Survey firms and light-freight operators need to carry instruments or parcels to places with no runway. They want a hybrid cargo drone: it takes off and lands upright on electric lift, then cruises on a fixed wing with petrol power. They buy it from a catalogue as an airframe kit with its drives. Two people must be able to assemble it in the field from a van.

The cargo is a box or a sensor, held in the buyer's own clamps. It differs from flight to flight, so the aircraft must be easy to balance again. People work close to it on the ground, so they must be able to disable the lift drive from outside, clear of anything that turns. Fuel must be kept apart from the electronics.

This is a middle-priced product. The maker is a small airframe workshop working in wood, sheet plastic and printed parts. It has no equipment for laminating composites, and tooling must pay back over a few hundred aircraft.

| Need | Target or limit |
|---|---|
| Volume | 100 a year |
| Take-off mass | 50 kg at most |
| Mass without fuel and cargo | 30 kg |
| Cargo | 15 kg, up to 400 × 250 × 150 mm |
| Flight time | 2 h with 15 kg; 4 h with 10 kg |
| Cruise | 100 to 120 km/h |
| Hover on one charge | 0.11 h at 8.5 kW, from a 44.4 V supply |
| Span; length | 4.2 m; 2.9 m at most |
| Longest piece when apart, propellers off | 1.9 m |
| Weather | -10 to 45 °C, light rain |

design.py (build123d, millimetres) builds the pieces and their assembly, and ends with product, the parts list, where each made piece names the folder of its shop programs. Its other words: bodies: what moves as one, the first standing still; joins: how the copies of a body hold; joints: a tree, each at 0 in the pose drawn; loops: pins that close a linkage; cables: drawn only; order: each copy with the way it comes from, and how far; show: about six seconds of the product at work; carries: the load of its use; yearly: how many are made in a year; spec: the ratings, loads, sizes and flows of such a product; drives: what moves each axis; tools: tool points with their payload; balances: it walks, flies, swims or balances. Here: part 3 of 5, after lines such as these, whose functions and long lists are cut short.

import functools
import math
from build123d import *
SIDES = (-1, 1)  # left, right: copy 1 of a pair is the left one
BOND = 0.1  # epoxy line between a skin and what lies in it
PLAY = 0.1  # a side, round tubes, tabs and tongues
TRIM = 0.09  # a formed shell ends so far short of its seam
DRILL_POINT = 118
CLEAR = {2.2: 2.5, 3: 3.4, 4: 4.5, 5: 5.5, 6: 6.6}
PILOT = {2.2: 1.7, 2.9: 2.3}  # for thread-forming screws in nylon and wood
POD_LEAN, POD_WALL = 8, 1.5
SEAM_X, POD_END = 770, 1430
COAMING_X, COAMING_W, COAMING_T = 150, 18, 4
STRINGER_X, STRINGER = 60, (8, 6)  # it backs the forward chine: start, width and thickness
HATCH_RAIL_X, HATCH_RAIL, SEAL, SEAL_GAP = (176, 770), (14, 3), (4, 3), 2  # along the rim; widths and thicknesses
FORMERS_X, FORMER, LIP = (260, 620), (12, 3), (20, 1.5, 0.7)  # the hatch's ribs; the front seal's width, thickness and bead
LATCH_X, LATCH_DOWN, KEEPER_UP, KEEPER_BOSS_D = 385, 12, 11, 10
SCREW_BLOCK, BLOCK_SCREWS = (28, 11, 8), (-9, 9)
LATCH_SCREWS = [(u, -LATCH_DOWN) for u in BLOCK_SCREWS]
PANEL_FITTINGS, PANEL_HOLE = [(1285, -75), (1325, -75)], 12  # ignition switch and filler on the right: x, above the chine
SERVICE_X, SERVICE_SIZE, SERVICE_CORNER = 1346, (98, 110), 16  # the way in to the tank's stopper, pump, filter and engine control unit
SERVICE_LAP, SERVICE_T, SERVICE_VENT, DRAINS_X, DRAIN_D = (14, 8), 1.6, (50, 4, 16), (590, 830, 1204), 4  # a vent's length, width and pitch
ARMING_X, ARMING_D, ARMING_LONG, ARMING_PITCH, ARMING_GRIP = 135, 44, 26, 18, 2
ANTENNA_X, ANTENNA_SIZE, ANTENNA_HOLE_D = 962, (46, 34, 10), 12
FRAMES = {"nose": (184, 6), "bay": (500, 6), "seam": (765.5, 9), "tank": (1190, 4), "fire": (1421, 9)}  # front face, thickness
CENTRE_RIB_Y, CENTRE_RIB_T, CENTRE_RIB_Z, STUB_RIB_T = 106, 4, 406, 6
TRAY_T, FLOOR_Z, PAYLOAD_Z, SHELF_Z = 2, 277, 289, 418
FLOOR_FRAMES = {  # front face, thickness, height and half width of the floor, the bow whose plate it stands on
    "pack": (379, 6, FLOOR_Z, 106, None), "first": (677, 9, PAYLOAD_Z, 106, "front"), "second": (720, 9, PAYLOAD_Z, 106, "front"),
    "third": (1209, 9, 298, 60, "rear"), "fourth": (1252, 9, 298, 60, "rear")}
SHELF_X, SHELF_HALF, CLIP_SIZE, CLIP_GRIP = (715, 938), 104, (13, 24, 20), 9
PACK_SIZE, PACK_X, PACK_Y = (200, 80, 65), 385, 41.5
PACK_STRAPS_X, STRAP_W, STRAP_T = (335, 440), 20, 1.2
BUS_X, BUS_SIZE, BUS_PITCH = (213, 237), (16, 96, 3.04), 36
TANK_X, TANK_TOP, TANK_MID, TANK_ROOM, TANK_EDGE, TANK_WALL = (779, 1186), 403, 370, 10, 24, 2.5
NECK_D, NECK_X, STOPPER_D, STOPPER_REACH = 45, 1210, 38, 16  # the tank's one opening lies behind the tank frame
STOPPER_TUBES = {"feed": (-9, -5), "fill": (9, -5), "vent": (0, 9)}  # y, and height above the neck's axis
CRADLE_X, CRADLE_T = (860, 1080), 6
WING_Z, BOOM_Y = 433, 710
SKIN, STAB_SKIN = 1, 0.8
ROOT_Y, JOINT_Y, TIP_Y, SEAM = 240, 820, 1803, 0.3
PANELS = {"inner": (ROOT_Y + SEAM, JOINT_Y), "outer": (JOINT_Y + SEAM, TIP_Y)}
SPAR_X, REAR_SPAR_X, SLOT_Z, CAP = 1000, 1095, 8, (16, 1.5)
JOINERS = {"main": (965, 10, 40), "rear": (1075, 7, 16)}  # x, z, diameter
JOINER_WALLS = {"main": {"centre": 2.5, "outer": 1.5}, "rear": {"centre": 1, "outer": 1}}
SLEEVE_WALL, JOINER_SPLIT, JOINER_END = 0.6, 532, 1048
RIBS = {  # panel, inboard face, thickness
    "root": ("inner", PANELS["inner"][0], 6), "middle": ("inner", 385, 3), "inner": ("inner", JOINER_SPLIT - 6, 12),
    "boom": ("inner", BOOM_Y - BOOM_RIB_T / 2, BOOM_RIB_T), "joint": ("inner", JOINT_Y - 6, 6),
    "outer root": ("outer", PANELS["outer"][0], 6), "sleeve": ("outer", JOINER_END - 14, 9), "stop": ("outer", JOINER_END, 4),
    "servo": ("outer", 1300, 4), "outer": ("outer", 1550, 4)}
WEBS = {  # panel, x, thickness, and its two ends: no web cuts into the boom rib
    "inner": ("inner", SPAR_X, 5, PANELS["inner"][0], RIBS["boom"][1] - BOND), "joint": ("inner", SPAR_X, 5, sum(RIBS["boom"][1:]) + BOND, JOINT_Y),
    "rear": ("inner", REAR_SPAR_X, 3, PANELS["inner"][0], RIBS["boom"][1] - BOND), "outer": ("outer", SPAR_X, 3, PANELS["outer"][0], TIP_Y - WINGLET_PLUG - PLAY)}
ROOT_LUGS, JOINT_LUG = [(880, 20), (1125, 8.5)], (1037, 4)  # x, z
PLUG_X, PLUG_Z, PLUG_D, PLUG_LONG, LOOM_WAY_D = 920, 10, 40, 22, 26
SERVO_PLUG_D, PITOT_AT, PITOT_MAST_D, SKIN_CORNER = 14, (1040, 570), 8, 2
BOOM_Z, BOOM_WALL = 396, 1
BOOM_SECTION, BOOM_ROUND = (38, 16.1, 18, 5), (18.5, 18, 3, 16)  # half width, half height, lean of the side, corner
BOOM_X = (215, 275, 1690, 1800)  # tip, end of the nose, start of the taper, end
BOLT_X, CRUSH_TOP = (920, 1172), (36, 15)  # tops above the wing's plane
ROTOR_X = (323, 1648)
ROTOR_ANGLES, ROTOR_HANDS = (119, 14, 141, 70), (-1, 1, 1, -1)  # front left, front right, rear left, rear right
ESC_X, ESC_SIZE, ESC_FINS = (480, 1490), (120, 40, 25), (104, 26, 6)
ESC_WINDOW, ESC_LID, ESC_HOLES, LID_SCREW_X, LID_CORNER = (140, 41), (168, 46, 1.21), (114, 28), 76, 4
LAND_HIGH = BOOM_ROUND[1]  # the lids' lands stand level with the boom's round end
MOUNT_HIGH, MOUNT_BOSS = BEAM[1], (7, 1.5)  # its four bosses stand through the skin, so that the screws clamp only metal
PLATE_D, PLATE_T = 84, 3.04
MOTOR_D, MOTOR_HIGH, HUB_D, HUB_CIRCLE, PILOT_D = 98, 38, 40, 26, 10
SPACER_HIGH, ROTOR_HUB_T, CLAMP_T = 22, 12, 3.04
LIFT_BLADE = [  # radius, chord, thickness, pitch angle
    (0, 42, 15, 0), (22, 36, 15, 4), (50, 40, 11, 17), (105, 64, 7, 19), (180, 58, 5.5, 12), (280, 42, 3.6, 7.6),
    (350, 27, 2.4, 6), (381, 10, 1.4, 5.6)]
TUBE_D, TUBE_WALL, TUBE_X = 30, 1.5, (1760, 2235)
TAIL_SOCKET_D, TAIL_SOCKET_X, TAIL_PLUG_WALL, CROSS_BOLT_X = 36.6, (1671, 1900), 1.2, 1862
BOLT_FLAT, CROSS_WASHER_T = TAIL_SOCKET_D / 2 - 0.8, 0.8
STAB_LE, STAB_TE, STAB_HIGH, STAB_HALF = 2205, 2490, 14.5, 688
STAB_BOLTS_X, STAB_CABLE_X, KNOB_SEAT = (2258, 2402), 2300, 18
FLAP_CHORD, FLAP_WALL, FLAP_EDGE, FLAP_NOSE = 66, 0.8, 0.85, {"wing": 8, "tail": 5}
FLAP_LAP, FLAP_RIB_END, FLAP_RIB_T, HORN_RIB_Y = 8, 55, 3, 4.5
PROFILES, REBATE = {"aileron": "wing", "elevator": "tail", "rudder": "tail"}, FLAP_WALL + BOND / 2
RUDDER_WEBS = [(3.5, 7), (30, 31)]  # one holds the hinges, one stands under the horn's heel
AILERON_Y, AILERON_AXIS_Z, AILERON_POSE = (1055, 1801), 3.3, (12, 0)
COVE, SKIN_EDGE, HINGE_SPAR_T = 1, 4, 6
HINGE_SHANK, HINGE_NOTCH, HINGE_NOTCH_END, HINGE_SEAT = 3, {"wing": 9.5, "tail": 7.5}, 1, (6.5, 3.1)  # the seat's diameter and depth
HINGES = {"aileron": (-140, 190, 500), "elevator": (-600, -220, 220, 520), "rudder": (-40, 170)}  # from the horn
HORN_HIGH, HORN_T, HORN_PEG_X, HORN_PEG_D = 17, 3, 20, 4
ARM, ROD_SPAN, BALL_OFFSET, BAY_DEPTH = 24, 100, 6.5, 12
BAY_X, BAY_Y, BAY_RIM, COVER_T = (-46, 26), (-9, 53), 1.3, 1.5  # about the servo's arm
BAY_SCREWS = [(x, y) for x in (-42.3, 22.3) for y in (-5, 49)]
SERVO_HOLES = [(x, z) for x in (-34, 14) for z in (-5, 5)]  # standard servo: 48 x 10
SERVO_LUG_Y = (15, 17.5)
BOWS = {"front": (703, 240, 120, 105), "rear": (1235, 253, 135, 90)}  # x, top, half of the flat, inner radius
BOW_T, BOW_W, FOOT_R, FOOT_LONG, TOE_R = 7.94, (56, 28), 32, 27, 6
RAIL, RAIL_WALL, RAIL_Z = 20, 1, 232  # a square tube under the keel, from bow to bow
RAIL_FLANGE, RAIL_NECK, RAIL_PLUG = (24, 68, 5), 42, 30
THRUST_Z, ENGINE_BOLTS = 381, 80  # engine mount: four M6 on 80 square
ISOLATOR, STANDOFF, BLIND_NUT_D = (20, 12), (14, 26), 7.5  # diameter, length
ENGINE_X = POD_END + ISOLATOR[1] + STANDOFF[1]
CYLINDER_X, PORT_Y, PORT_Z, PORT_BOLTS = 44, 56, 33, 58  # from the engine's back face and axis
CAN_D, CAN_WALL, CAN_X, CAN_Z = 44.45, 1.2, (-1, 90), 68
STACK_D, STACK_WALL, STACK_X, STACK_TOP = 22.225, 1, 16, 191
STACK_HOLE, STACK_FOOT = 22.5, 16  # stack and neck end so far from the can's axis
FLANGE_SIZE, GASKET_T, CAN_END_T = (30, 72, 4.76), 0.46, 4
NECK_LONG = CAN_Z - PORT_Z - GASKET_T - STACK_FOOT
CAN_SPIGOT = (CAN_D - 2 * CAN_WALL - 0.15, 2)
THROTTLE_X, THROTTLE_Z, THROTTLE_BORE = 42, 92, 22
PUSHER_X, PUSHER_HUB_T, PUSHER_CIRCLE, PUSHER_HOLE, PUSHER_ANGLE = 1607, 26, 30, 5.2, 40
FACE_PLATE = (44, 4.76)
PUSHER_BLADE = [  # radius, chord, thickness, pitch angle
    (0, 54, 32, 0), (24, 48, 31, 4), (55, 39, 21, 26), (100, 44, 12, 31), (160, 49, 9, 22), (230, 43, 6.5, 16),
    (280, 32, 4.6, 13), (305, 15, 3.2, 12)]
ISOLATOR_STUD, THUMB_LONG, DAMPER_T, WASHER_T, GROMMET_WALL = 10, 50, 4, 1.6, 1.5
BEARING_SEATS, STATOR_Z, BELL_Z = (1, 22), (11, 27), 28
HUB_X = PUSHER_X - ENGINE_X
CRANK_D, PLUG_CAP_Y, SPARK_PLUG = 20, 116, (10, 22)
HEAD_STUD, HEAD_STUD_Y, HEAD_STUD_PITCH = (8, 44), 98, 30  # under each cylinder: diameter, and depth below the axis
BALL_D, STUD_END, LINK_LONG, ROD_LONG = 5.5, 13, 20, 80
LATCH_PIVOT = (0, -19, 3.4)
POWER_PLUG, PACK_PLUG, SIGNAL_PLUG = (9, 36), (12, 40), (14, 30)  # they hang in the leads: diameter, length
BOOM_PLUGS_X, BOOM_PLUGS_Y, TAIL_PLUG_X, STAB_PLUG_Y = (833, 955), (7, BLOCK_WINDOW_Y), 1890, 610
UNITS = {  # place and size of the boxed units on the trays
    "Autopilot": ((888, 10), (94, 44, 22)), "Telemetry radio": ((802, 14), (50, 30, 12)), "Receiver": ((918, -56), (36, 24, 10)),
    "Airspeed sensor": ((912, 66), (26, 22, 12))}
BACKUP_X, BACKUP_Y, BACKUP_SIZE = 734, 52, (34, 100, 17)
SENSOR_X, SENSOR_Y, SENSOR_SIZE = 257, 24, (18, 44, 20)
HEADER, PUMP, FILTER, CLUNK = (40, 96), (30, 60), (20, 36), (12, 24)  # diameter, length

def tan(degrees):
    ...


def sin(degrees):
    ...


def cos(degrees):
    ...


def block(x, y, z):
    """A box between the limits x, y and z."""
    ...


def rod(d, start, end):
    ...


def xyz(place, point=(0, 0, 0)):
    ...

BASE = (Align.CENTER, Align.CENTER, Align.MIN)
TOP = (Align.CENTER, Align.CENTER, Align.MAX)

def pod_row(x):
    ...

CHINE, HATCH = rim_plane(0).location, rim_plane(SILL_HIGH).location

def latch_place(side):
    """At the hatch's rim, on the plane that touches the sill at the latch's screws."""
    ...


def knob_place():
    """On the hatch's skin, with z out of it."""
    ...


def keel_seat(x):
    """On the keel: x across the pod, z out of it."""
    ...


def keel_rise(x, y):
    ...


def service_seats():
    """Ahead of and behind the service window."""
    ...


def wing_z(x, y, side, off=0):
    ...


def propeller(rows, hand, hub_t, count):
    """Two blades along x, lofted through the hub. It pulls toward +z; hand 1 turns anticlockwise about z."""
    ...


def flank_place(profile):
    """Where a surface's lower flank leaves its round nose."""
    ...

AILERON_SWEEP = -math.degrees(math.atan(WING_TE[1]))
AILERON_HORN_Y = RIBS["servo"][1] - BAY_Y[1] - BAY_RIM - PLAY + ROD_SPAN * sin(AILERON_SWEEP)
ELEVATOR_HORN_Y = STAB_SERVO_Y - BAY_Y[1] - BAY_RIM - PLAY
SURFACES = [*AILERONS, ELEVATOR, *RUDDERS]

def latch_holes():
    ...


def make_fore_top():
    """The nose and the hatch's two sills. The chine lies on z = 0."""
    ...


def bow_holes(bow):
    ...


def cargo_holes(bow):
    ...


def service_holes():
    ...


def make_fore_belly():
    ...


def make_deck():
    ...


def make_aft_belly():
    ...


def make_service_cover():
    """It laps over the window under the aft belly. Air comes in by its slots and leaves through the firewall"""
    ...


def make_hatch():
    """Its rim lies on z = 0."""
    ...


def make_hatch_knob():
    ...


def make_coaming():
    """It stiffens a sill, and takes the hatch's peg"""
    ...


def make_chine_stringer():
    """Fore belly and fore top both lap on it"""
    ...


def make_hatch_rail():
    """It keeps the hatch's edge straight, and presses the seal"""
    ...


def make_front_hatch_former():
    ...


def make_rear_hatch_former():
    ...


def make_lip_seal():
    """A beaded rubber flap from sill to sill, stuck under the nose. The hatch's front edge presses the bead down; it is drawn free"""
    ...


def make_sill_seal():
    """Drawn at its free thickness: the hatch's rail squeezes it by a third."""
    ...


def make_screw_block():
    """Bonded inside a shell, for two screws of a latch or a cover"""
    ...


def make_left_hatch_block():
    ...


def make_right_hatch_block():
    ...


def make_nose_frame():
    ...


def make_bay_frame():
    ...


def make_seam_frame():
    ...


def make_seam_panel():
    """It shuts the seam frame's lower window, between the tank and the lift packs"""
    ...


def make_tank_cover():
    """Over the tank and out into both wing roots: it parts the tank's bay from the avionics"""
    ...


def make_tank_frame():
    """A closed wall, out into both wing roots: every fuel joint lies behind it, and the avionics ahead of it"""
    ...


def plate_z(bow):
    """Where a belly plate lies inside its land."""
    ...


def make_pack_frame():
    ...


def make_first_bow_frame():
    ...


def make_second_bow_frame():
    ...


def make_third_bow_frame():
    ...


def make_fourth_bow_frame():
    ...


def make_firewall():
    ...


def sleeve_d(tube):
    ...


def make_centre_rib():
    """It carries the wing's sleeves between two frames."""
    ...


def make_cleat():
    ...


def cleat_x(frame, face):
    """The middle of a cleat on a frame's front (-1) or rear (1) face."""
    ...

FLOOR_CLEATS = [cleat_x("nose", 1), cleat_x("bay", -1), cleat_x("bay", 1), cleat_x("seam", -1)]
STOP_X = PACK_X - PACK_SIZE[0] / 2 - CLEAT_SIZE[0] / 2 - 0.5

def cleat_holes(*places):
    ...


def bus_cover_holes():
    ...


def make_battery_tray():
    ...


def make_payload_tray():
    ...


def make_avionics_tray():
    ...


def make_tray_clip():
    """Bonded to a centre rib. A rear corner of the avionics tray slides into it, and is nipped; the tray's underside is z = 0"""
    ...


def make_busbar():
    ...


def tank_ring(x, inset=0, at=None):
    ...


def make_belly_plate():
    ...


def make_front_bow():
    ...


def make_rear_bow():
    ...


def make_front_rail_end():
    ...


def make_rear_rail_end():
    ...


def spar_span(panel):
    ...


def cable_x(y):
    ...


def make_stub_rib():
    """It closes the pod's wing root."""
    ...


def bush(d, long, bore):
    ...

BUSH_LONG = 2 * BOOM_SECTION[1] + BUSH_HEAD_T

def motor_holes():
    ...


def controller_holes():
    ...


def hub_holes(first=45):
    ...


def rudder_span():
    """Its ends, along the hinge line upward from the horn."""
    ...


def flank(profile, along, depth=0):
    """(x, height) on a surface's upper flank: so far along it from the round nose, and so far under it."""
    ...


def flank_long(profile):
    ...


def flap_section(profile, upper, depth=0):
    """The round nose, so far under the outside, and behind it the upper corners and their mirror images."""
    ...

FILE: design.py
def flap_cell(profile, start, end, depth):
    """What lies between both flanks, so far under them."""
    (x0, h0), (x1, h1) = flank(profile, start, depth), flank(profile, end, depth)
    with BuildSketch() as cell:
        Polygon((x0, h0), (x0, -h0), (x1, -h1), (x1, h1), align=None)
    return cell.sketch


def flap_span(kind, hand):
    """Ends and hinges of a surface along its hinge line, from the horn."""
    ends = {"aileron": [(y - AILERON_HORN_Y) / cos(AILERON_SWEEP) for y in (AILERON_Y[0] + 1, AILERON_Y[1] - 2)],
            "elevator": [side * (STAB_HALF - 1) - ELEVATOR_HORN_Y for side in SIDES], "rudder": rudder_span()}[kind]
    sign = -hand if kind == "rudder" else hand
    return sorted(sign * u for u in ends), [sign * u for u in HINGES[kind]]


def hinge_bores(profile):
    """Diameter and end of the notch that a hinge's tongue swings in, of its knuckle's seat, and of its shank's hole."""
    return (HINGE_NOTCH[profile], HINGE_NOTCH_END), HINGE_SEAT, (HINGE_SHANK + 0.1, FLAP_LAP + 2)


def hinge_seats(profile, hinges):
    bores = [turned((0, -20), (d / 2, -20), (d / 2, end), (0, end + d / 2 / tan(DRILL_POINT / 2))) for d, end in hinge_bores(profile)]
    return [lengthwise(0, y, 0) * bore for y in hinges for bore in bores]


def flap_nose_section(kind):
    return flap_section(PROFILES[kind], [flank(PROFILES[kind], along, REBATE) for along in (0, FLAP_LAP)])


def flap_nose(kind):
    """A half-round moulding, rebated for both skins; it holds the hinges."""
    (y0, y1), hinges = flap_span(kind, 1)
    with BuildPart() as nose:
        extrude(Plane.XZ.offset(-y0) * flap_nose_section(kind), y1 - y0, dir=(0, 1, 0))
        add(hinge_seats(PROFILES[kind], hinges), mode=Mode.SUBTRACT)
    return nose.part


def flap_skin(kind, face):
    """Its outside is z = 0. The lower one has a hole for the horn's peg."""
    (y0, y1), _ = flap_span(kind, 1)
    with BuildPart() as skin:
        add(block((BOND / 2, flank_long(PROFILES[kind])), (y0, y1), (0, FLAP_WALL)))
        if face < 0:
            with Locations((HORN_PEG_X, 0)):
                Hole((HORN_PEG_D + 0.2) / 2)
    return skin.part


def flap_rib(kind):
    """One closes each end, and two stand under the horn"""
    with BuildPart() as rib:
        extrude(flap_cell(PROFILES[kind], FLAP_LAP + BOND / 2, FLAP_RIB_END, REBATE), FLAP_RIB_T, dir=(0, 0, 1))
    return rib.part


def make_aileron_nose():
    return flap_nose("aileron")


def make_aileron_upper_skin():
    return flap_skin("aileron", 1)


def make_aileron_lower_skin():
    return flap_skin("aileron", -1)


def make_aileron_rib():
    return flap_rib("aileron")


def make_elevator_nose():
    return flap_nose("elevator")


def make_elevator_upper_skin():
    return flap_skin("elevator", 1)


def make_elevator_lower_skin():
    return flap_skin("elevator", -1)


def make_elevator_rib():
    return flap_rib("elevator")


def rudder_blade(hand):
    """Three cells, shut at the top and open at the foot."""
    (y0, y1), hinges = flap_span("rudder", hand)
    (front, back), horn_web = RUDDER_WEBS
    with BuildPart() as part:
        extrude(Plane.XZ.offset(-y0) * flap_section("tail", [flank("tail", flank_long("tail"))]), y1 - y0, dir=(0, 1, 0))
        with BuildSketch(Plane.XZ.offset(-y0 - hand * FLAP_WALL)):
            add(flap_section("tail", [flank("tail", front, FLAP_WALL)], FLAP_WALL))
            add([flap_cell("tail", *ends, FLAP_WALL) for ends in ((back, horn_web[0]), (horn_web[1], FLAP_RIB_END))])
        extrude(amount=y1 - y0, dir=(0, 1, 0), mode=Mode.SUBTRACT)
        add(hinge_seats("tail", hinges), mode=Mode.SUBTRACT)
        with Locations(flank_place("tail") * Pos(HORN_PEG_X, 0, 0)):
            Cylinder((HORN_PEG_D + 0.2) / 2, 4 * FLAP_WALL, mode=Mode.SUBTRACT)
    return part.part


def make_left_rudder():
    return rudder_blade(-1)


def make_right_rudder():
    return rudder_blade(1)


def make_horn():
    with BuildPart() as horn:
        with BuildSketch(Plane.XY.offset(-0.05)):
            with Locations((HORN_PEG_X, 0)):
                RectangleRounded(28, 16, 4)
        extrude(amount=-1.5)
        with BuildSketch(Plane.XZ):
            Polygon((8, -1), (-3.4, -HORN_HIGH + 2), (2.6, -HORN_HIGH - 3), (30, -1), align=None)
            with Locations((0, -HORN_HIGH)):
                Circle(4.2)
                Circle(CLEAR[3] / 2, mode=Mode.SUBTRACT)
        extrude(amount=HORN_T / 2, both=True)
        with Locations((HORN_PEG_X, 0, -1)):
            Cylinder(HORN_PEG_D / 2, 4, align=BASE)
    return horn.part


def bay_outline(grow):
    with BuildSketch() as outline:
        with Locations((sum(BAY_X) / 2, sum(BAY_Y) / 2)):
            RectangleRounded(BAY_X[1] - BAY_X[0] + 2 * grow, BAY_Y[1] - BAY_Y[0] + 2 * grow, 3 + grow)
    return outline.sketch


def make_servo_frame():
    with BuildPart() as frame:
        extrude(bay_outline(BAY_RIM).moved(Pos(0, 0, -BAY_DEPTH)), 7.5)
        extrude(bay_outline(0.2).moved(Pos(0, 0, -BAY_DEPTH)), COVER_T, mode=Mode.SUBTRACT)
        with Locations((sum(BAY_X) / 2, sum(BAY_Y) / 2)):
            Box(58, 56, 40, mode=Mode.SUBTRACT)
        with Locations(*BAY_SCREWS):
            Hole(PILOT[2.2] / 2, 20)
    return frame.part


def servo_cover(hand):
    """The servo is screwed to its two posts, and comes out with it."""
    with BuildPart() as cover:
        extrude(bay_outline(0).moved(Pos(0, 0, -BAY_DEPTH)), COVER_T)
        for x0, x1 in ((-38, -30.3), (10.3, 18)):
            add(block((x0, x1), (SERVO_LUG_Y[1], SERVO_LUG_Y[1] + 9), (COVER_T - BAY_DEPTH, 8.5)))
        add([rod(PILOT[2.9], (x, 0, z), (x, 30, z)) for x, z in SERVO_HOLES], mode=Mode.SUBTRACT)
        with BuildSketch():
            SlotOverall(27, 5)
            with Locations(*BAY_SCREWS):
                Circle(CLEAR[2.2] / 2)
        extrude(amount=-BAY_DEPTH, mode=Mode.SUBTRACT)
        if hand < 0:
            mirror(about=Plane.XZ, mode=Mode.REPLACE)
    return cover.part


def make_left_servo_cover():
    return servo_cover(-1)


def make_right_servo_cover():
    return servo_cover(1)


# ---------------------------------------------------------------- engine mount, silencers and pusher

def make_standoff():
    return bush(*STANDOFF, 6)


def tube(d, wall, long):
    with BuildPart() as part:
        with BuildSketch():
            Circle(d / 2)
            Circle(d / 2 - wall, mode=Mode.SUBTRACT)
        extrude(amount=long)
    return part.part


def can_holes():
    """Along the can, and the side: the stack above, the neck below."""
    return [(STACK_X - CAN_X[0], 1), (CYLINDER_X - CAN_X[0], -1)]


def make_silencer_can():
    with BuildPart() as can:
        add(tube(CAN_D, CAN_WALL, CAN_X[1] - CAN_X[0]))
        add([rod(STACK_HOLE, (0, 0, z), (0, side * CAN_D, z)) for z, side in can_holes()], mode=Mode.SUBTRACT)
    return can.part


def make_silencer_end():
    with BuildPart() as end:
        Cylinder(CAN_D / 2, CAN_END_T, align=BASE)
        chamfer(end.edges().sort_by(Axis.Z)[-1], CAN_END_T - 1)
        Cylinder(CAN_SPIGOT[0] / 2, CAN_SPIGOT[1], align=TOP)
    return end.part


def make_silencer_stack():
    return tube(STACK_D, STACK_WALL, STACK_TOP - CAN_Z - STACK_FOOT)


def make_silencer_neck():
    return tube(STACK_D, STACK_WALL, NECK_LONG - 1)


def port_plate(t, bore):
    with BuildPart() as plate:
        with BuildSketch():
            RectangleRounded(*FLANGE_SIZE[:2], 8)
            Circle(bore / 2, mode=Mode.SUBTRACT)
            with GridLocations(1, PORT_BOLTS, 1, 2):
                Circle(CLEAR[5] / 2, mode=Mode.SUBTRACT)
        extrude(amount=t)
    return plate.part


def make_silencer_flange():
    return port_plate(FLANGE_SIZE[2], STACK_HOLE)


def make_exhaust_gasket():
    return port_plate(GASKET_T, STACK_D - 2 * STACK_WALL)


def pusher_holes():
    return [(PUSHER_CIRCLE / 2 * cos(a), PUSHER_CIRCLE / 2 * sin(a)) for a in range(0, 360, 60)]


def make_pusher_propeller():
    """24 x 16 inches, on the engine's hub: 10 pilot, six M5."""
    with BuildPart() as prop:
        add(propeller(PUSHER_BLADE, 1, PUSHER_HUB_T, 31))
        Box(700, 120, PUSHER_HUB_T, align=BASE, mode=Mode.INTERSECT)
        Hole((PILOT_D + 0.2) / 2)
        with Locations(*pusher_holes()):
            Hole(PUSHER_HOLE / 2)
    return prop.part


def make_face_plate():
    with BuildPart() as plate:
        with BuildSketch():
            Circle(FACE_PLATE[0] / 2)
            Circle((PILOT_D + 0.4) / 2, mode=Mode.SUBTRACT)
            with Locations(*pusher_holes()):
                Circle(CLEAR[5] / 2, mode=Mode.SUBTRACT)
        extrude(amount=FACE_PLATE[1])
    return plate.part


# ---------------------------------------------------------------- bought: fasteners

def turned(*profile):
    """A solid of revolution about z, from its outline as (radius, z)."""
    with BuildPart() as part:
        with BuildSketch(Plane.XZ):
            Polygon(*profile, align=None)
        revolve(axis=Axis.Z)
    return part.part


def screw(standard, d, long):
    head, high = {"ISO4762": {3: (5.5, 3), 4: (7, 4), 5: (8.5, 5), 6: (10, 6)}, "TAPPING": {2.2: (4.2, 1.8), 2.9: (5.5, 2.4)},
                  "ISO7380": {3: (5.7, 1.65), 4: (7.6, 2.2), 5: (9.5, 2.75), 6: (10.5, 3.3)}}[standard][d]
    crown = {"ISO4762": (0.45, 0.9), "TAPPING": (0.33, 0.55), "ISO7380": (0.22, 0.25)}[standard]
    with BuildPart() as part:
        add(turned((0, -long), (d / 2, -long), (d / 2, 0), (head / 2, 0), (head / 2, high * crown[1]), (head * crown[0], high), (0, high)))
        with BuildSketch(Plane.XY.offset(high)):
            RegularPolygon(d * (0.4 if standard == "ISO4762" else 0.3), 6, major_radius=False)
        extrude(amount=-high / 2, mode=Mode.SUBTRACT)
    return part.part


def nut(d, high, collar=0):
    flats = {3: 5.5, 4: 7, 5: 8, 6: 10}[d]
    with BuildPart() as part:
        with BuildSketch():
            RegularPolygon(flats / 2, 6, major_radius=False)
        extrude(amount=high)
        Cylinder(flats * 0.45, high + collar, align=BASE)
        Hole(d / 2)
    return part.part


def lock_nut(d):
    return nut(d, *{3: (2.4, 1.6), 4: (3.2, 1.8), 5: (4.7, 1.5), 6: (5.2, 1.8)}[d])


def insert(thread_d, d, long):
    return turned((thread_d / 2, 0), (d / 2, 0), (d / 2, -long), (thread_d / 2, -long))


def make_blind_nut():
    return turned((3, -1.2), (9, -1.2), (9, 0), (BLIND_NUT_D / 2, 0), (BLIND_NUT_D / 2, 8), (3, 8))


def make_isolator():
    d, long = ISOLATOR
    return turned((0, -ISOLATOR_STUD), (3, -ISOLATOR_STUD), (3, 0), (d / 2, 0), (d / 2, long), (3, long), (3, long + ISOLATOR_STUD), (0, long + ISOLATOR_STUD))


def make_thumb_screw():
    with BuildPart() as thumb:
        Cylinder(9, 10, align=BASE)
        fillet(thumb.edges().sort_by(Axis.Z)[-1], 5)
        Cylinder(3, THUMB_LONG, align=TOP)
    return thumb.part


def case(size, corner=3, edge=1):
    """The housing of a bought unit, standing on z = 0."""
    with BuildPart() as part:
        with BuildSketch():
            RectangleRounded(*size[:2], corner)
        extrude(amount=size[2])
        chamfer(part.edges().group_by(Axis.Z)[-1], edge)
    return part.part


# ---------------------------------------------------------------- bought: lift motor, size 9016

def make_motor_base():
    with BuildPart() as base:
        add(turned((12, 0), (PLATE_D / 2, 0), (45, 6), (43, 6), (41, 3), (28.5, 3), (28.5, 10), (15, 10), (15, 28), (12, 28),
                   (12, 22), (10.5, 22), (10.5, 7), (12, 7)))
        with PolarLocations(34, 8, 22.5):
            Cylinder(5, 20, mode=Mode.SUBTRACT)
        with Locations(*motor_holes()):
            Hole(2, 12)
    return base.part


def make_motor_stator():
    with BuildPart() as stator:
        with BuildSketch(Plane.XY.offset(STATOR_Z[0])):
            Circle(45)
            with PolarLocations(39, 24, 7.5):
                Rectangle(16, 1.6, mode=Mode.SUBTRACT)
            Circle(15, mode=Mode.SUBTRACT)
        extrude(amount=STATOR_Z[1] - STATOR_Z[0])
        with BuildSketch(Plane.XY.offset(STATOR_Z[0] - 2.5)):
            with PolarLocations(37, 24):
                Rectangle(11, 6.4)
        extrude(amount=STATOR_Z[1] - STATOR_Z[0] + 5)
    return stator.part


def make_magnet_ring():
    with BuildPart() as magnets:
        add(turned((47.4, 7), (MOTOR_D / 2, 7), (MOTOR_D / 2, BELL_Z), (47.4, BELL_Z)))
        with BuildSketch(Plane.XY.offset(STATOR_Z[0] - 1)):
            with PolarLocations(46.5, 28):
                Rectangle(2.2, 8)
        extrude(amount=STATOR_Z[1] - STATOR_Z[0] + 2)
    return magnets.part


def make_motor_bell():
    top = MOTOR_HIGH + SPACER_HIGH + ROTOR_HUB_T + CLAMP_T
    with BuildPart() as bell:
        add(turned((0, 0.5), (5.98, 0.5), (5.98, 28.05), (7.5, 28.05), (7.5, 29), (19, 29), (21, 35), (45, 32), (45, BELL_Z), (MOTOR_D / 2, BELL_Z),
                   (MOTOR_D / 2, 33.5), (46, 35.5), (HUB_D / 2 + 2, MOTOR_HIGH), (PILOT_D / 2 - 0.02, MOTOR_HIGH), (PILOT_D / 2 - 0.02, top), (0, top)))
        with Locations(*hub_holes()):
            Hole(2, 50)
    return bell.part

def lift_rotor(hand):
    with BuildPart() as rotor:
        add(propeller(LIFT_BLADE, hand, ROTOR_HUB_T, 41))
        add([rod(HUB_D + 1, (0, 0, z), (0, 0, z + way_out)) for z, way_out in ((0, -10), (ROTOR_HUB_T, 10))], mode=Mode.SUBTRACT)
        Hole((PILOT_D + 0.1) / 2, 30)
        with Locations(*hub_holes()):
            Hole(2.1, 30)
    return rotor.part


def make_speed_controller():
    """Its base plate is z = 0."""
    with BuildPart() as controller:
        add(case(ESC_SIZE))
        with GridLocations(1, (ESC_FINS[1] - 1.4) / 6, 1, 7):
            Box(ESC_FINS[0], 1.4, ESC_FINS[2], align=TOP)
        with Locations(*controller_holes()):
            Cylinder(1.5, 6, align=BASE, mode=Mode.SUBTRACT)
    return controller.part


# ---------------------------------------------------------------- bought: engine, from its back face and axis

def port_screws():
    return [(CYLINDER_X, side * PORT_Y + k * PORT_BOLTS / 2) for side in SIDES for k in SIDES]


def make_engine():
    with BuildPart() as engine:
        with BuildSketch(Plane.YZ):
            Circle(38)
            for angle in (45, -45):
                SlotCenterToCenter(ENGINE_BOLTS * math.sqrt(2), 18, rotation=angle)
            with GridLocations(ENGINE_BOLTS, ENGINE_BOLTS, 2, 2):
                Circle(CLEAR[6] / 2, mode=Mode.SUBTRACT)
        extrude(amount=6)
        with BuildSketch():
            Polygon((6, 0), (6, 33), (80, 33), (92, 24), (HUB_X - 17, 19), (HUB_X - 17, CRANK_D / 2 + 0.03), (60, CRANK_D / 2 + 0.03), (60, 0), align=None)
        revolve(axis=Axis.X)
        add([rod(d, (CYLINDER_X, -y, 0), (CYLINDER_X, y, 0)) for d, y in ((48, PLUG_CAP_Y), (SPARK_PLUG[0], PLUG_CAP_Y + SPARK_PLUG[1]))])
        with BuildSketch(*[Plane((CYLINDER_X, side * y, 0), x_dir=(1, 0, 0), z_dir=(0, side, 0)) for side in SIDES for y in range(50, PLUG_CAP_Y - 2, 7)]):
            RectangleRounded(70, 56, 14)
        extrude(amount=2)
        with Locations((CYLINDER_X, 0, 0)):
            with GridLocations(HEAD_STUD_PITCH, 2 * HEAD_STUD_Y, 2, 2):
                Cylinder(HEAD_STUD[0] / 2, HEAD_STUD[1], align=TOP)
        with Locations(*[(CYLINDER_X, side * PORT_Y, PORT_Z) for side in SIDES]):
            Box(*FLANGE_SIZE[:2], 20, align=TOP)
            Hole(STACK_D / 2 - STACK_WALL, 16)
        with Locations(*[(x, y, PORT_Z) for x, y in port_screws()]):
            Hole(2.5, 12)
        add(rod(THROTTLE_BORE + 8, (THROTTLE_X, 0, 20), (THROTTLE_X, 0, THROTTLE_Z + 22)))
        add(rod(12, (THROTTLE_X - 19, 0, THROTTLE_Z), (THROTTLE_X + 17, 0, THROTTLE_Z)))
        add([rod(THROTTLE_BORE, (THROTTLE_X, 0, 36), (THROTTLE_X, 0, THROTTLE_Z + 22)), rod(CRANK_D + 0.06, (60, 0, 0), (100, 0, 0)),
             rod(4.06, (THROTTLE_X - 19, 0, THROTTLE_Z), (THROTTLE_X + 17, 0, THROTTLE_Z))], mode=Mode.SUBTRACT)
    return engine.part


def make_crankshaft():
    """With the propeller's hub, whose face is z = 0."""
    with BuildPart() as crank:
        add(turned((0, 60.1 - HUB_X), (CRANK_D / 2, 60.1 - HUB_X), (CRANK_D / 2, -16.9), (18, -16.9), (24, -12), (24, 0), (PILOT_D / 2, 0),
                   (PILOT_D / 2, PUSHER_HUB_T + 6), (0, PUSHER_HUB_T + 6)))
        with Locations(*pusher_holes()):
            Cylinder(2.5, 12, align=TOP, mode=Mode.SUBTRACT)
    return crank.part


def make_plug_cap():
    with BuildPart() as cap:
        Cylinder(9, 28, align=BASE)
        fillet(cap.edges().sort_by(Axis.Z)[-1], 4)
        add(rod(11, (0, 0, 18), (-24, 0, 18)))
        Cylinder(SPARK_PLUG[0] / 2 - 0.15, SPARK_PLUG[1], align=BASE, mode=Mode.SUBTRACT)
    return cap.part


def make_throttle_servo():
    """Its shaft lies on z, and its face on z = 0."""
    with BuildPart() as servo:
        with Locations((-9, 0, 0)):
            Box(33, 16, 30, align=TOP)
        fillet(servo.edges().filter_by(Axis.Z), 2)
        Cylinder(2.03, 10, align=TOP, mode=Mode.SUBTRACT)
    return servo.part


def make_throttle_butterfly():
    with BuildPart() as butterfly:
        Cylinder(THROTTLE_BORE / 2 - 0.15, 1)
        add(rod(4, (-28.9, 0, 0), (17, 0, 0)))
    return butterfly.part


# ---------------------------------------------------------------- bought: servos, links, hinges and latches

def make_servo():
    """Standard size: 40 x 20 x 38."""
    with BuildPart() as servo:
        add(block((-30, 10), (7, 45), (-10, 10)))
        fillet(servo.edges().filter_by(Axis.Y), 2)
        add([block((-37, 17), SERVO_LUG_Y, (-9, 9)), rod(13, (0, 3, 0), (0, 7, 0))])
        add([rod(6.05, (0, 0, 0), (0, 14, 0)), *[rod(3.2, (x, 14, z), (x, 19, z)) for x, z in SERVO_HOLES]], mode=Mode.SUBTRACT)
    return servo.part


def make_servo_arm():
    with BuildPart() as arm:
        with BuildSketch(Plane.XZ):
            Circle(5)
            Polygon((-4.5, 0), (-3.6, -ARM), (3.6, -ARM), (4.5, 0), align=None)
            with Locations((0, -ARM)):
                Circle(3.6)
                Circle(CLEAR[3] / 2, mode=Mode.SUBTRACT)
        extrude(amount=HORN_T / 2, both=True)
        add(rod(6, (0, 0, 0), (0, 13.9, 0)))
    return arm.part


def make_link_ball():
    collar = BALL_OFFSET - HORN_T / 2
    with BuildPart() as ball:
        Sphere(BALL_D / 2)
        add(turned((0, 0), (1.3, 0), (1.3, collar - 1), (2.6, collar - 1), (2.6, collar), (1.5, collar), (1.5, STUD_END), (0, STUD_END)))
    return ball.part


def make_ball_link():
    with BuildPart() as link:
        add([rod(9, (0, -2, 0), (0, 2, 0)), block((3.5, 7), (-1.8, 1.8), (-2, 2)), rod(6, (6, 0, 0), (LINK_LONG, 0, 0))])
        Sphere(BALL_D / 2 + 0.03, rotation=(90, 0, 0), mode=Mode.SUBTRACT)
        add(rod(3, (7.5, 0, 0), (LINK_LONG, 0, 0)), mode=Mode.SUBTRACT)
    return link.part


def make_hinge_tongue():
    with BuildPart() as tongue:
        add([rod(5, (0, -0.75, 0), (0, 0.75, 0)), block((-3.5, 0), (-0.75, 0.75), (-1.2, 1.2)), rod(HINGE_SHANK, (-3, 0, 0), (-20, 0, 0))])
        add(rod(1.56, (0, -1, 0), (0, 1, 0)), mode=Mode.SUBTRACT)
    return tongue.part


def make_hinge_fork():
    with BuildPart() as fork:
        add([rod(5, (0, -2.2, 0), (0, 2.2, 0)), block((0, 3.4), (-2.2, 2.2), (-1.2, 1.2)), rod(HINGE_SHANK, (3, 0, 0), (14, 0, 0))])
        add(rod(5.2, (0, -0.85, 0), (0, 0.85, 0)), mode=Mode.SUBTRACT)
        add(rod(1.5, (0, -2, 0), (0, 2, 0)))
    return fork.part


def make_latch_base():
    _, y, z = LATCH_PIVOT
    with BuildPart() as base:
        with BuildSketch():
            with Locations((0, -13)):
                RectangleRounded(24, 18, 3)
            with Locations(*LATCH_SCREWS):
                Circle(1.2, mode=Mode.SUBTRACT)
        extrude(amount=1)
        add(block((-3, 3), (y - 2.4, y + 2.4), (1, z + 2.4)))
        add(rod(2.06, (-4, y, z), (4, y, z)), mode=Mode.SUBTRACT)
    return base.part


def make_latch_lever():
    _, y, z = LATCH_PIVOT
    with BuildPart() as lever:
        with BuildSketch(Plane.XY.offset(1.8)):
            with Locations((0, (y + KEEPER_UP) / 2)):
                Rectangle(11, KEEPER_UP - y)
            with Locations((0, KEEPER_UP)):
                Circle(6.5)
            with Locations((0, KEEPER_UP - 0.28)):  # the eye bears on the keeper, against the seals
                Circle(3.8, mode=Mode.SUBTRACT)
        extrude(amount=2)
        add(rod(4.4, (-5.5, y, z), (5.5, y, z)))
        add(block((-3.05, 3.05), (y - 3, y + 4.5), (0, 8)), mode=Mode.SUBTRACT)
        add(rod(2, (-5, y, z), (5, y, z)))
    return lever.part


# ---------------------------------------------------------------- bought: supply, avionics and fuel fittings

def make_autopilot_damper():
    with BuildPart() as damper:
        with BuildSketch():
            RectangleRounded(*UNITS["Autopilot"][1][:2], 3)
            RectangleRounded(60, 20, 5, mode=Mode.SUBTRACT)
        extrude(amount=DAMPER_T)
    return damper.part


def arming_pins():
    return [(i * ARMING_PITCH / 2, j * ARMING_PITCH / 2) for i in SIDES for j in SIDES]


def make_arming_socket():
    """Its flange lies on the belly's outside, which is z = 0, and a nut draws it tight."""
    r = ARMING_D / 2
    with BuildPart() as socket:
        add(turned((0, -ARMING_LONG), (r - 1, -ARMING_LONG), (r, 1 - ARMING_LONG), (r, 0), (r + 5, 0), (r + 5, 2), (0, 2)))
        with Locations(*[(x, y, 2) for x, y in arming_pins()]):
            Hole(4, 18)
    return socket.part


def make_arming_nut():
    with BuildPart() as ring_nut:
        with BuildSketch():
            RegularPolygon(ARMING_D / 2 + 4, 8, major_radius=False)
        extrude(amount=-5)
        Hole(ARMING_D / 2)
    return ring_nut.part


def make_arming_plug():
    """Two links, one for each string of packs, in a knob with a bayonet ring."""
    with BuildPart() as plug:
        Cylinder(ARMING_D / 2, 16, align=BASE)
        chamfer(plug.edges().sort_by(Axis.Z)[-1], 3)
        with Locations(*arming_pins()):
            Cylinder(4, 16, align=TOP)
    return plug.part


def make_lift_pack():
    with BuildPart() as pack:
        Box(*PACK_SIZE, align=BASE)
        fillet(pack.edges().filter_by(Axis.X), 3)
    return pack.part


def make_pack_strap():
    wide, high = PACK_SIZE[1] + 0.1, 2 * PACK_SIZE[2] + TRAY_T + 0.1
    with BuildPart() as strap:
        with BuildSketch(Plane.YZ):
            RectangleRounded(wide + 2 * STRAP_T, high + 2 * STRAP_T, 1 + STRAP_T)
            RectangleRounded(wide, high, 1, mode=Mode.SUBTRACT)
        extrude(amount=STRAP_W / 2, both=True)
    return strap.part


def tank_strap(x):
    ends = (x + (CRADLE_T - STRAP_W) / 2, x + (CRADLE_T + STRAP_W) / 2)
    with BuildPart() as strap:
        add(Solid.make_loft([tank_ring(at, -STRAP_T - 0.2) for at in ends], ruled=True))
        add(Solid.make_loft([tank_ring(at + side, -0.18) for at, side in zip(ends, SIDES)], ruled=True), mode=Mode.SUBTRACT)
    return strap.part


def make_tank_stopper():
    """Its screw swells the rubber in the tank's neck, whose end is z = 0; plates and screw are drawn in one with it"""
    r = STOPPER_D / 2 + 0.3
    with BuildPart() as stopper:
        add(turned((0, -12), (r - 1, -12), (r, -10), (r, 0), (NECK_D / 2 - 0.5, 0), (NECK_D / 2 - 0.5, 3), (0, 3)))
        with Locations(*STOPPER_TUBES.values()):
            Cylinder(2.2, 2 * STOPPER_REACH)
            Hole(1.5, 2 * STOPPER_REACH)
    return stopper.part


def grommet(d, t, grip=0):
    """For a hole of d in a wall of t. Its bore is drawn free, so much a side under what it grips."""
    r, bore = d / 2, d / 2 - GROMMET_WALL - grip
    return turned((bore, -t), (r - 0.05, -t), (r - 0.05, 0), (r + 2, 0), (r + 2, GROMMET_WALL), (bore, GROMMET_WALL))


def make_fuel_filter():
    """It hangs in the hose, over the service window."""
    d, long = FILTER
    half = [(1.5, long / 2 + 8), (2.2, long / 2 + 8), (2.2, long / 2), (d / 2 - 2, long / 2), (d / 2, long / 2 - 2)]
    return turned(*[(r, -z) for r, z in half], *half[::-1])


def make_clunk():
    d, long = CLUNK
    return turned((1.5, 0), (d / 2 - 2, 0), (d / 2, 2), (d / 2, long - 8), (2.2, long - 8), (2.2, long), (1.5, long))


def clipped(d, long):
    """A round unit on its foot, which stands on z = 0."""
    with BuildPart() as unit:
        Box(d * 0.7, long * 0.5, d / 2, align=BASE)
        add([rod(d, (0, -long / 2, d / 2 + 1), (0, long / 2, d / 2 + 1)), rod(4.4, (0, -long / 2 - 8, d / 2 + 1), (0, long / 2 + 8, d / 2 + 1))])
        add(rod(3, (0, -long, d / 2 + 1), (0, long, d / 2 + 1)), mode=Mode.SUBTRACT)
    return unit.part


def make_ignition_switch():
    return turned((0, -20), (PANEL_HOLE / 2, -20), (PANEL_HOLE / 2, 0.1), (8, 0.1), (8, 2), (4, 3), (1.5, 4), (2, 14), (0, 14))


def make_filler_valve():
    return turned((0, -20), (2.2, -20), (2.2, -12), (PANEL_HOLE / 2, -12), (PANEL_HOLE / 2, 0.1), (8, 0.1), (8, 2), (5, 4), (0, 4))


def make_antenna():
    with BuildPart() as antenna:
        add(case(ANTENNA_SIZE, 8, 4))
        Cylinder((ANTENNA_HOLE_D - 0.2) / 2, 10, align=TOP)
    return antenna.part


def make_pitot_tube():
    """Its flange is bonded under the wing's skin."""
    with BuildPart() as pitot:
        Cylinder(12, 1.5, align=TOP)
        add([rod(PITOT_MAST_D, (0, 0, 8), (0, 0, -32)), rod(6, (0, 0, -28), (-95, 0, -28))])
        add([rod(2, (0, 0, 8), (0, 0, -29)), rod(2, (0, 0, -28), (-95, 0, -28))], mode=Mode.SUBTRACT)
    return pitot.part


def lead_plug(d, long):
    """A plug in its socket, with a lead at each end."""
    half = [(0, long / 2), (d / 2 - 0.8, long / 2), (d / 2, long / 2 - 5), (d / 2, 0.5), (d / 2 - 0.6, 0.5)]
    return turned(*[(r, -z) for r, z in half], *half[::-1])


def connector(d, male, bores=()):
    """Keyed, with a lead-in on both halves; its face is z = 0 and its flange bears on the inside of a rib."""
    rib, core, flange = RIBS["root"][2], d / 2 - 3, d / 2 + 1.5
    with BuildPart() as half:
        add(turned((0, 0), (d / 2, 0), (d / 2, -rib), (flange, -rib), (flange, -rib - 2), (d / 2 - 1, -rib - 2), (d / 2 - 1, -PLUG_LONG), (0, -PLUG_LONG)))
        if male:
            add(turned((0, 0), (core - 0.2, 0), (core - 0.2, 8), (core - 1.2, 9), (0, 9)))
            add(block((core - 1.2, core), (-core, core), (0, 9)), mode=Mode.SUBTRACT)
        else:
            add(turned((0, 0), (core + 1, 0), (core, -1), (core, -9), (0, -9)), mode=Mode.SUBTRACT)
            add(block((core - 1, core + 1), (-core / 2, core / 2), (-9, -1)))
        for y in bores:
            add(rod(2, (0, y, -PLUG_LONG), (0, y, 9)), mode=Mode.SUBTRACT)
    return half.part


# ---------------------------------------------------------------- places

def facing(origin, z, x=(1, 0, 0)):
    return Location(Plane(origin, x_dir=x, z_dir=z))


def across(x, y, z):
    """For a tube that starts at y and runs to the right."""
    return facing((x, y, z), (0, 1, 0))


def spanwise(tube_name, y0, y1, side):
    x, z, _ = JOINERS[tube_name]
    return across(x, min(side * y0, side * y1), WING_Z + z)


def rib_place(y, t, side, z=WING_Z):
    return facing((0, y + t if side > 0 else -y, z), (0, -1, 0))


def web_place(name, side):
    _, x, t, _, _ = WEBS[name]
    return facing((x - side * t / 2, 0, WING_Z), (side, 0, 0), (0, side, 0))


def frame_place(x):
    return facing((x, 0, 0), (1, 0, 0), (0, 1, 0))


def aileron_spar_place(surface):
    x = -FLAP_NOSE["wing"] - COVE - HINGE_SPAR_T * (surface.hand > 0)
    return surface.hinge * facing((x, 0, 0), (surface.hand, 0, 0), (0, surface.hand, 0))


def joint_place(x, z, y, side, up=1):
    """At a joint of the wing: y points outboard, and z to the side that the screw comes from."""
    return facing((x, side * y, WING_Z + z), (0, 0, up), (side * up, 0, 0))


def connector_place(x, z, y, side, outward):
    return facing((x, side * y, WING_Z + z), (0, side * outward, 0))


def boom_place(side):
    return Pos(0, side * BOOM_Y, BOOM_Z)


def lengthwise(x, y, z, way_x=1):
    """For a plug that lies along the airframe."""
    return facing((x, y, z), (way_x, 0, 0), (0, 1, 0))


def boom_plug(side, k, j):
    """In the boom, beside the hand hole: for the front (0) or rear (1) controller, inboard (-1) or outboard (1)."""
    return lengthwise(BOOM_PLUGS_X[k], side * (BOOM_Y + j * BOOM_PLUGS_Y[k]), BOOM_Z - 5, SIDES[k])


def pack_plugs(side):
    """Of one string: the lower pack's minus and plus, the upper pack's minus and plus."""
    x, low, high = PACK_FACE - 2 - PACK_PLUG[1] / 2, FLOOR_TOP + 56, FLOOR_TOP + 112
    return [lengthwise(x, side * y, z, -1) for y, z in ((8, low), (70, low), (24, high))] + [Pos(SENSOR_X, side * (SENSOR_Y + 14), FLOOR_TOP + 60) * FLIP]


def flap_skin_place(surface, face):
    """The left aileron has the right one's pieces, turned over."""
    seat = surface.flap * (FLIP if face > 0 else Pos()) * flank_place(surface.profile)
    return seat * (Pos(0, 0, FLAP_WALL) * FLIP if surface.hand * face > 0 else Pos())


def flap_rib_places(surface):
    (y0, y1), _ = flap_span(surface.kind, surface.hand)
    return [surface.flap * rib_place(y - FLAP_RIB_T / 2, FLAP_RIB_T, 1, 0) for y in (y0 + FLAP_RIB_T / 2, -HORN_RIB_Y, HORN_RIB_Y, y1 - FLAP_RIB_T / 2)]


def unit_place(name, z):
    return Pos(*UNITS[name][0], z)


def link_ends(surface):
    return Pos(), Pos(surface.span, 0, 0) * Rot(0, 0, 180)


def stud_place(ball, hand):
    return ball * Rot(-90 * hand, 0, 0)


FLIP = Rot(180, 0, 0)
WING = Pos(0, 0, WING_Z)
STAB = Pos(0, 0, BOOM_Z)
BOOM_TOP = BOOM_Z + BOOM_SECTION[1]
BEAM_X = (BOOM_X[1] + 5, BOOM_X[2] - 2)
MOTOR_Z = BOOM_Z + MOUNT_HIGH / 2 + MOUNT_BOSS[1] + PLATE_T
MOTORS = [Pos(x, side * BOOM_Y, MOTOR_Z) for x in ROTOR_X for side in SIDES]
ROTORS = [place * Rot(0, 0, angle) for place, angle in zip(MOTORS, ROTOR_ANGLES)]
ROTOR_NAMES = ["front left rotor", "front right rotor", "rear left rotor", "rear right rotor"]
MOUNT_TOP = -PLATE_T - MOUNT_BOSS[1]
HUB_TOP = MOTOR_HIGH + SPACER_HIGH + ROTOR_HUB_T
LUGS = [joint_place(x, z, ROOT_Y, side) for side in SIDES for x, z in ROOT_LUGS] + [joint_place(*JOINT_LUG, JOINT_Y, side, -1) for side in SIDES]
ENGINE = Pos(ENGINE_X, 0, THRUST_Z)
ENGINE_MOUNTS = [facing((POD_END, i * ENGINE_BOLTS / 2, THRUST_Z + j * ENGINE_BOLTS / 2), (1, 0, 0), (0, 1, 0)) for i in SIDES for j in SIDES]
PUSHER = facing((PUSHER_X, 0, THRUST_Z), (1, 0, 0), (0, -cos(PUSHER_ANGLE), sin(PUSHER_ANGLE)))
PORTS = [ENGINE * Pos(CYLINDER_X, side * PORT_Y, PORT_Z) for side in SIDES]
CANS = [ENGINE * facing((CAN_X[0], side * PORT_Y, CAN_Z), (1, 0, 0), (0, 1, 0)) for side in SIDES]
THROTTLE = ENGINE * Pos(THROTTLE_X, 0, THROTTLE_Z)
FLOOR_TOP, SHELF_TOP = FLOOR_Z + TRAY_T, SHELF_Z + TRAY_T
CLEAT_TOPS = dict(zip(FLOOR_CLEATS, (FLOOR_Z, FLOOR_Z, PAYLOAD_Z, PAYLOAD_Z)))
LIDS = [boom_place(side) * Pos(x, 0, -LAND_HIGH - PLAY) for x in ESC_X for side in SIDES]
BUS_BOLTS = [(x, k * BUS_PITCH) for x in BUS_X for k in (-1, 0, 1)]
LATCHES = [latch_place(side) for side in SIDES]
TANK_WALL_X, FIRE_X = sum(FRAMES["tank"]), FRAMES["fire"][0]
STOPPER = lengthwise(NECK_X, 0, TANK_MID)
FILTER_X, HEADER_Z, PUMP_Z, FILTER_Z, IGNITION_Z = SERVICE_X - 12, TANK_MID + 56, THRUST_Z - 4, THRUST_Z + 32, THRUST_Z + 3
CLUNK_AT, FLOAT_AT = (980, 0, pod_row(1000)[2] + TANK_ROOM + TANK_WALL + CLUNK[0] / 2 + 0.5), (820, 0, TANK_TOP - TANK_WALL - CLUNK[0] / 2 - 0.5)
IGNITION_SIZE, ECU_SIZE, ECU_Z = (54, 54, 24), (70, 22, 40), THRUST_Z - 62
ARMING_SEAT = keel_seat(ARMING_X) * Pos(0, 0, BOND / 2)
RAIL_ENDS = [Pos(x, 0, top - BOW_T) * Rot(0, 0, turn) for (x, top, _, _), turn in zip(BOWS.values(), (0, 180))]
RAIL_X = [xyz(place, (RAIL_NECK + BOND, 0, 0))[0] for place in RAIL_ENDS]
PITOT_RAKE = math.degrees(math.atan((wing_z(PITOT_AT[0] + 5, PITOT_AT[1], -1) - wing_z(PITOT_AT[0] - 5, PITOT_AT[1], -1)) / 10))
PITOT = Pos(*PITOT_AT, WING_Z + wing_z(*PITOT_AT, -1, SKIN + BOND / 2)) * Rot(0, -PITOT_RAKE, 0)
SERVO_PLUG_X, PACK_FACE = cable_x(JOINT_Y), PACK_X - PACK_SIZE[0] / 2
BOOM_PLUGS = [lengthwise(BOOM_PLUGS_X[0], side * BOOM_Y, BOOM_Z + 7.5, -1) for side in SIDES]
BACKUP_PLUGS = [across(BACKUP_X, side * BACKUP_Y, SHELF_TOP + BACKUP_SIZE[2] + 12) for side in SIDES]
FUSE = lengthwise(PACK_FACE + 20, 94, FLOOR_TOP + 30)
TAIL_PLUGS = [boom_place(side) * facing((TAIL_PLUG_X, 0, 0), (1, 0, 0), (0, 1, 0)) for side in SIDES]
STAB_PLUG = facing((STAB_CABLE_X + 12, STAB_PLUG_Y, BOOM_Z), (0, -1, 0))
JOINER_LONG = {"centre": 2 * JOINER_SPLIT - 0.4, "outer": JOINER_END - JOINER_SPLIT - 0.4}
SLEEVE_SPANS = {"centre": (-ROOT_Y, ROOT_Y), "inner": PANELS["inner"], "outer": (PANELS["outer"][0], JOINER_END)}


def sleeve(tube_name, where):
    y0, y1 = SLEEVE_SPANS[where]
    return tube(sleeve_d(tube_name), SLEEVE_WALL, y1 - y0)


def joiner(tube_name, where):
    return tube(JOINERS[tube_name][2], JOINER_WALLS[tube_name][where], JOINER_LONG[where])


def spar_cap(panel):
    y0, y1 = spar_span(panel)
    return Box(CAP[0], y1 - y0 - 0.2, CAP[1])


def cross_drilled(d, span):
    with BuildPart() as part:
        add(tube(d, TUBE_WALL, span[1] - span[0]))
        add(rod(4.2, (0, -d, CROSS_BOLT_X - span[0]), (0, d, CROSS_BOLT_X - span[0])), mode=Mode.SUBTRACT)
    return part.part


def box_tube(size, wall, corner, span):
    with BuildPart() as part:
        with BuildSketch():
            RectangleRounded(*size, corner)
            RectangleRounded(size[0] - 2 * wall, size[1] - 2 * wall, corner - wall, mode=Mode.SUBTRACT)
        extrude(amount=span[1] - span[0])
    return part.part


def copies(piece, places):
    return [place * piece for place in places]


def both(piece, place):
    """A left and a right copy."""
    return [place(side) * piece for side in SIDES]


def rib_pair(piece, name):
    return both(piece, lambda side: rib_place(*RIBS[name][1:], side))


if __name__ == "__main__":
    washer, motor_bearing, ball_link, link_ball = tube(12, 2.8, WASHER_T), tube(24, 6, 6), make_ball_link(), make_link_ball()
    rotor_seats = [place * Pos(0, 0, MOTOR_HIGH + SPACER_HIGH) for place in ROTORS]
    studs = [stud_place(ball, s.hand) for s in SURFACES for ball in (s.arm_ball, s.horn_ball)]
    tray_screws = [Pos(x, y, CLEAT_TOPS[x] + TRAY_T) for x, y in cleat_holes(*FLOOR_CLEATS)]
    tray_screws += [Pos(x, y, SHELF_TOP) for x, y in cleat_holes(cleat_x("seam", -1))]
    tray_screws += [Pos(x, y, FLOOR_Z) * FLIP for x, y in cleat_holes(STOP_X) + bus_cover_holes()]
    cleats = [Pos(x, 0, z) for x, z in CLEAT_TOPS.items()] + [Pos(cleat_x("seam", -1), 0, SHELF_Z), Pos(STOP_X, 0, FLOOR_TOP) * FLIP]
    rail_seats = [Pos(x, y, z - BOW_T - RAIL_FLANGE[2]) * FLIP for name in BOWS for x, y, z in cargo_holes(name)]
    screw_blocks = [place * Pos(0, -LATCH_DOWN, -POD_WALL - 2 * BOND) for place in LATCHES]
    screw_blocks += [seat * Pos(0, 0, -POD_WALL - BOND / 2 - keel_rise(seat.position.X, SCREW_BLOCK[0] / 2 - 1)) for seat in service_seats()]
    screw_blocks += [lid * Pos(end * LID_SCREW_X, 0, PLAY + BOOM_WALL + BOND / 2) * Rot(0, 0, 90) * FLIP for lid in LIDS for end in SIDES]
    bow_seats = [Pos(x, y, z - BOW_T) * FLIP for name in BOWS for x, y, z in bow_holes(name)]
    cross_seats = [boom_place(side) * Pos(CROSS_BOLT_X, 0, 0) * turn * Pos(0, 0, BOLT_FLAT) for turn in (Pos(), FLIP) for side in SIDES]
    boom_bolts = [(side, k) for side in SIDES for k in (0, 1)]
    bush_seats = [Pos(BOLT_X[k], side * BOOM_Y, BOOM_TOP - BUSH_LONG) for side, k in boom_bolts]
    stab_bolts = [(side, x) for side in SIDES for x in STAB_BOLTS_X]

    assembly = Compound(children=[
        Pos() * make_fore_belly(),  # Fore belly-1
        Pos() * make_aft_belly(),  # Aft belly-1
        Pos() * make_deck(),  # Deck-1
        CHINE * make_fore_top(),  # Fore top-1
        HATCH * make_hatch(),  # Hatch-1
        knob_place() * Pos(0, 0, BOND / 2) * make_hatch_knob(),  # Hatch knob-1
        *copies(make_coaming(), [HATCH * Pos(0, 0, -TRIM) * side for side in (FLIP, Pos(0, 0, -COAMING_T))]),  # Coaming
        *copies(make_chine_stringer(), [CHINE * turn * Pos(0, 0, -STRINGER[1] / 2) for turn in (FLIP, Pos())]),  # Chine stringer
        *copies(make_hatch_rail(), [HATCH * Pos(0, 0, SEAL_GAP - BOND / 2) * side for side in (Pos(0, 0, HATCH_RAIL[1]) * FLIP, Pos())]),  # Hatch rail
        frame_place(FORMERS_X[0]) * make_front_hatch_former(),  # Front hatch former-1
        frame_place(FORMERS_X[1]) * make_rear_hatch_former(),  # Rear hatch former-1
        Pos() * make_lip_seal(),  # Lip seal-1
        *copies(make_sill_seal(), [HATCH * Pos(0, 0, -TRIM) * side for side in (Pos(0, 0, SEAL[1]) * FLIP, Pos())]),  # Sill seal
        *copies(make_screw_block(), screw_blocks),  # Screw block
        Pos() * make_left_hatch_block(),  # Left hatch block-1
        Pos() * make_right_hatch_block(),  # Right hatch block-1
        *copies(make_latch_base(), LATCHES),  # Latch base
        *copies(make_latch_lever(), LATCHES),  # Latch lever
        *copies(screw("TAPPING", 2.2, 9.5), [place * Pos(0, 0, 1) for place in latch_holes()]),  # Latch screw
        *copies(insert(4, 5, 6), [place * Pos(0, KEEPER_UP, 0) for place in LATCHES]),  # Keeper insert
        *copies(screw("ISO4762", 4, 6), [place * Pos(0, KEEPER_UP, 0) for place in LATCHES]),  # Keeper screw, thread lock
        Pos() * make_service_cover(),  # Service cover-1
        *copies(screw("TAPPING", 2.2, 9.5), [place * Pos(0, 0, PLAY + SERVICE_T) for place in service_holes()]),  # Service screw
        frame_place(FRAMES["nose"][0]) * make_nose_frame(),  # Nose frame-1
        frame_place(FRAMES["bay"][0]) * make_bay_frame(),  # Bay frame-1
        frame_place(FRAMES["seam"][0]) * make_seam_frame(),  # Seam frame-1
        frame_place(sum(FRAMES["seam"]) + BOND) * make_seam_panel(),  # Seam panel-1
        frame_place(FRAMES["tank"][0]) * make_tank_frame(),  # Tank frame-1
        Pos() * make_tank_cover(),  # Tank cover-1
        frame_place(FRAMES["fire"][0]) * make_firewall(),  # Firewall-1
        frame_place(FLOOR_FRAMES["pack"][0]) * make_pack_frame(),  # Pack frame-1
        frame_place(FLOOR_FRAMES["first"][0]) * make_first_bow_frame(),  # First bow frame-1
        frame_place(FLOOR_FRAMES["second"][0]) * make_second_bow_frame(),  # Second bow frame-1
        frame_place(FLOOR_FRAMES["third"][0]) * make_third_bow_frame(),  # Third bow frame-1
        frame_place(FLOOR_FRAMES["fourth"][0]) * make_fourth_bow_frame(),  # Fourth bow frame-1
        *both(make_centre_rib(), lambda side: rib_place(CENTRE_RIB_Y, CENTRE_RIB_T, side, 0)),  # Centre rib
        *both(make_stub_rib(), lambda side: rib_place(ROOT_Y - STUB_RIB_T, STUB_RIB_T, side)),  # Stub rib
        *copies(make_cleat(), cleats),  # Cleat
        Pos(0, 0, FLOOR_Z) * make_battery_tray(),  # Battery tray-1
        Pos(0, 0, PAYLOAD_Z) * make_payload_tray(),  # Payload tray-1
        Pos(0, 0, SHELF_Z) * make_avionics_tray(),  # Avionics tray-1
        *both(make_tray_clip(), lambda side: Pos(SHELF_X[1], side * (CENTRE_RIB_Y - CLIP_SIZE[1] / 2), SHELF_Z)),  # Tray clip
        *copies(screw("TAPPING", 2.9, 9.5), tray_screws),  # Tray screw
        *copies(make_belly_plate(), [Pos(BOWS[name][0], 0, plate_z(name)) for name in BOWS]),  # Belly plate
        Pos(BOWS["front"][0], 0, BOWS["front"][1]) * make_front_bow(),  # Front bow-1
        Pos(BOWS["rear"][0], 0, BOWS["rear"][1]) * make_rear_bow(),  # Rear bow-1
        *copies(washer, bow_seats),  # Bow washer
        *copies(screw("ISO7380", 6, 20), [place * Pos(0, 0, WASHER_T) for place in bow_seats]),  # Bow screw, nylon patch
        RAIL_ENDS[0] * make_front_rail_end(),  # Front rail end-1
        RAIL_ENDS[1] * make_rear_rail_end(),  # Rear rail end-1
        lengthwise(RAIL_X[0], 0, RAIL_Z) * box_tube((RAIL, RAIL), RAIL_WALL, 1.5, RAIL_X),  # Cargo rail-1
        *copies(washer, rail_seats),  # Rail washer
        *copies(screw("ISO7380", 6, 25), [place * Pos(0, 0, WASHER_T) for place in rail_seats]),  # Rail screw, nylon patch

        *copies(make_lift_pack(), [Pos(PACK_X, side * PACK_Y, FLOOR_TOP + k * PACK_SIZE[2]) for side in SIDES for k in (0, 1)]),  # Lift pack
        *copies(make_pack_strap(), [Pos(x, side * PACK_Y, FLOOR_Z + TRAY_T / 2 + PACK_SIZE[2]) for side in SIDES for x in PACK_STRAPS_X]),  # Pack strap
        *copies(lead_plug(*PACK_PLUG), [place for side in SIDES for place in pack_plugs(side)]),  # Pack plug
        *copies(make_busbar(), [Pos(x, 0, FLOOR_TOP) for x in BUS_X]),  # Busbar
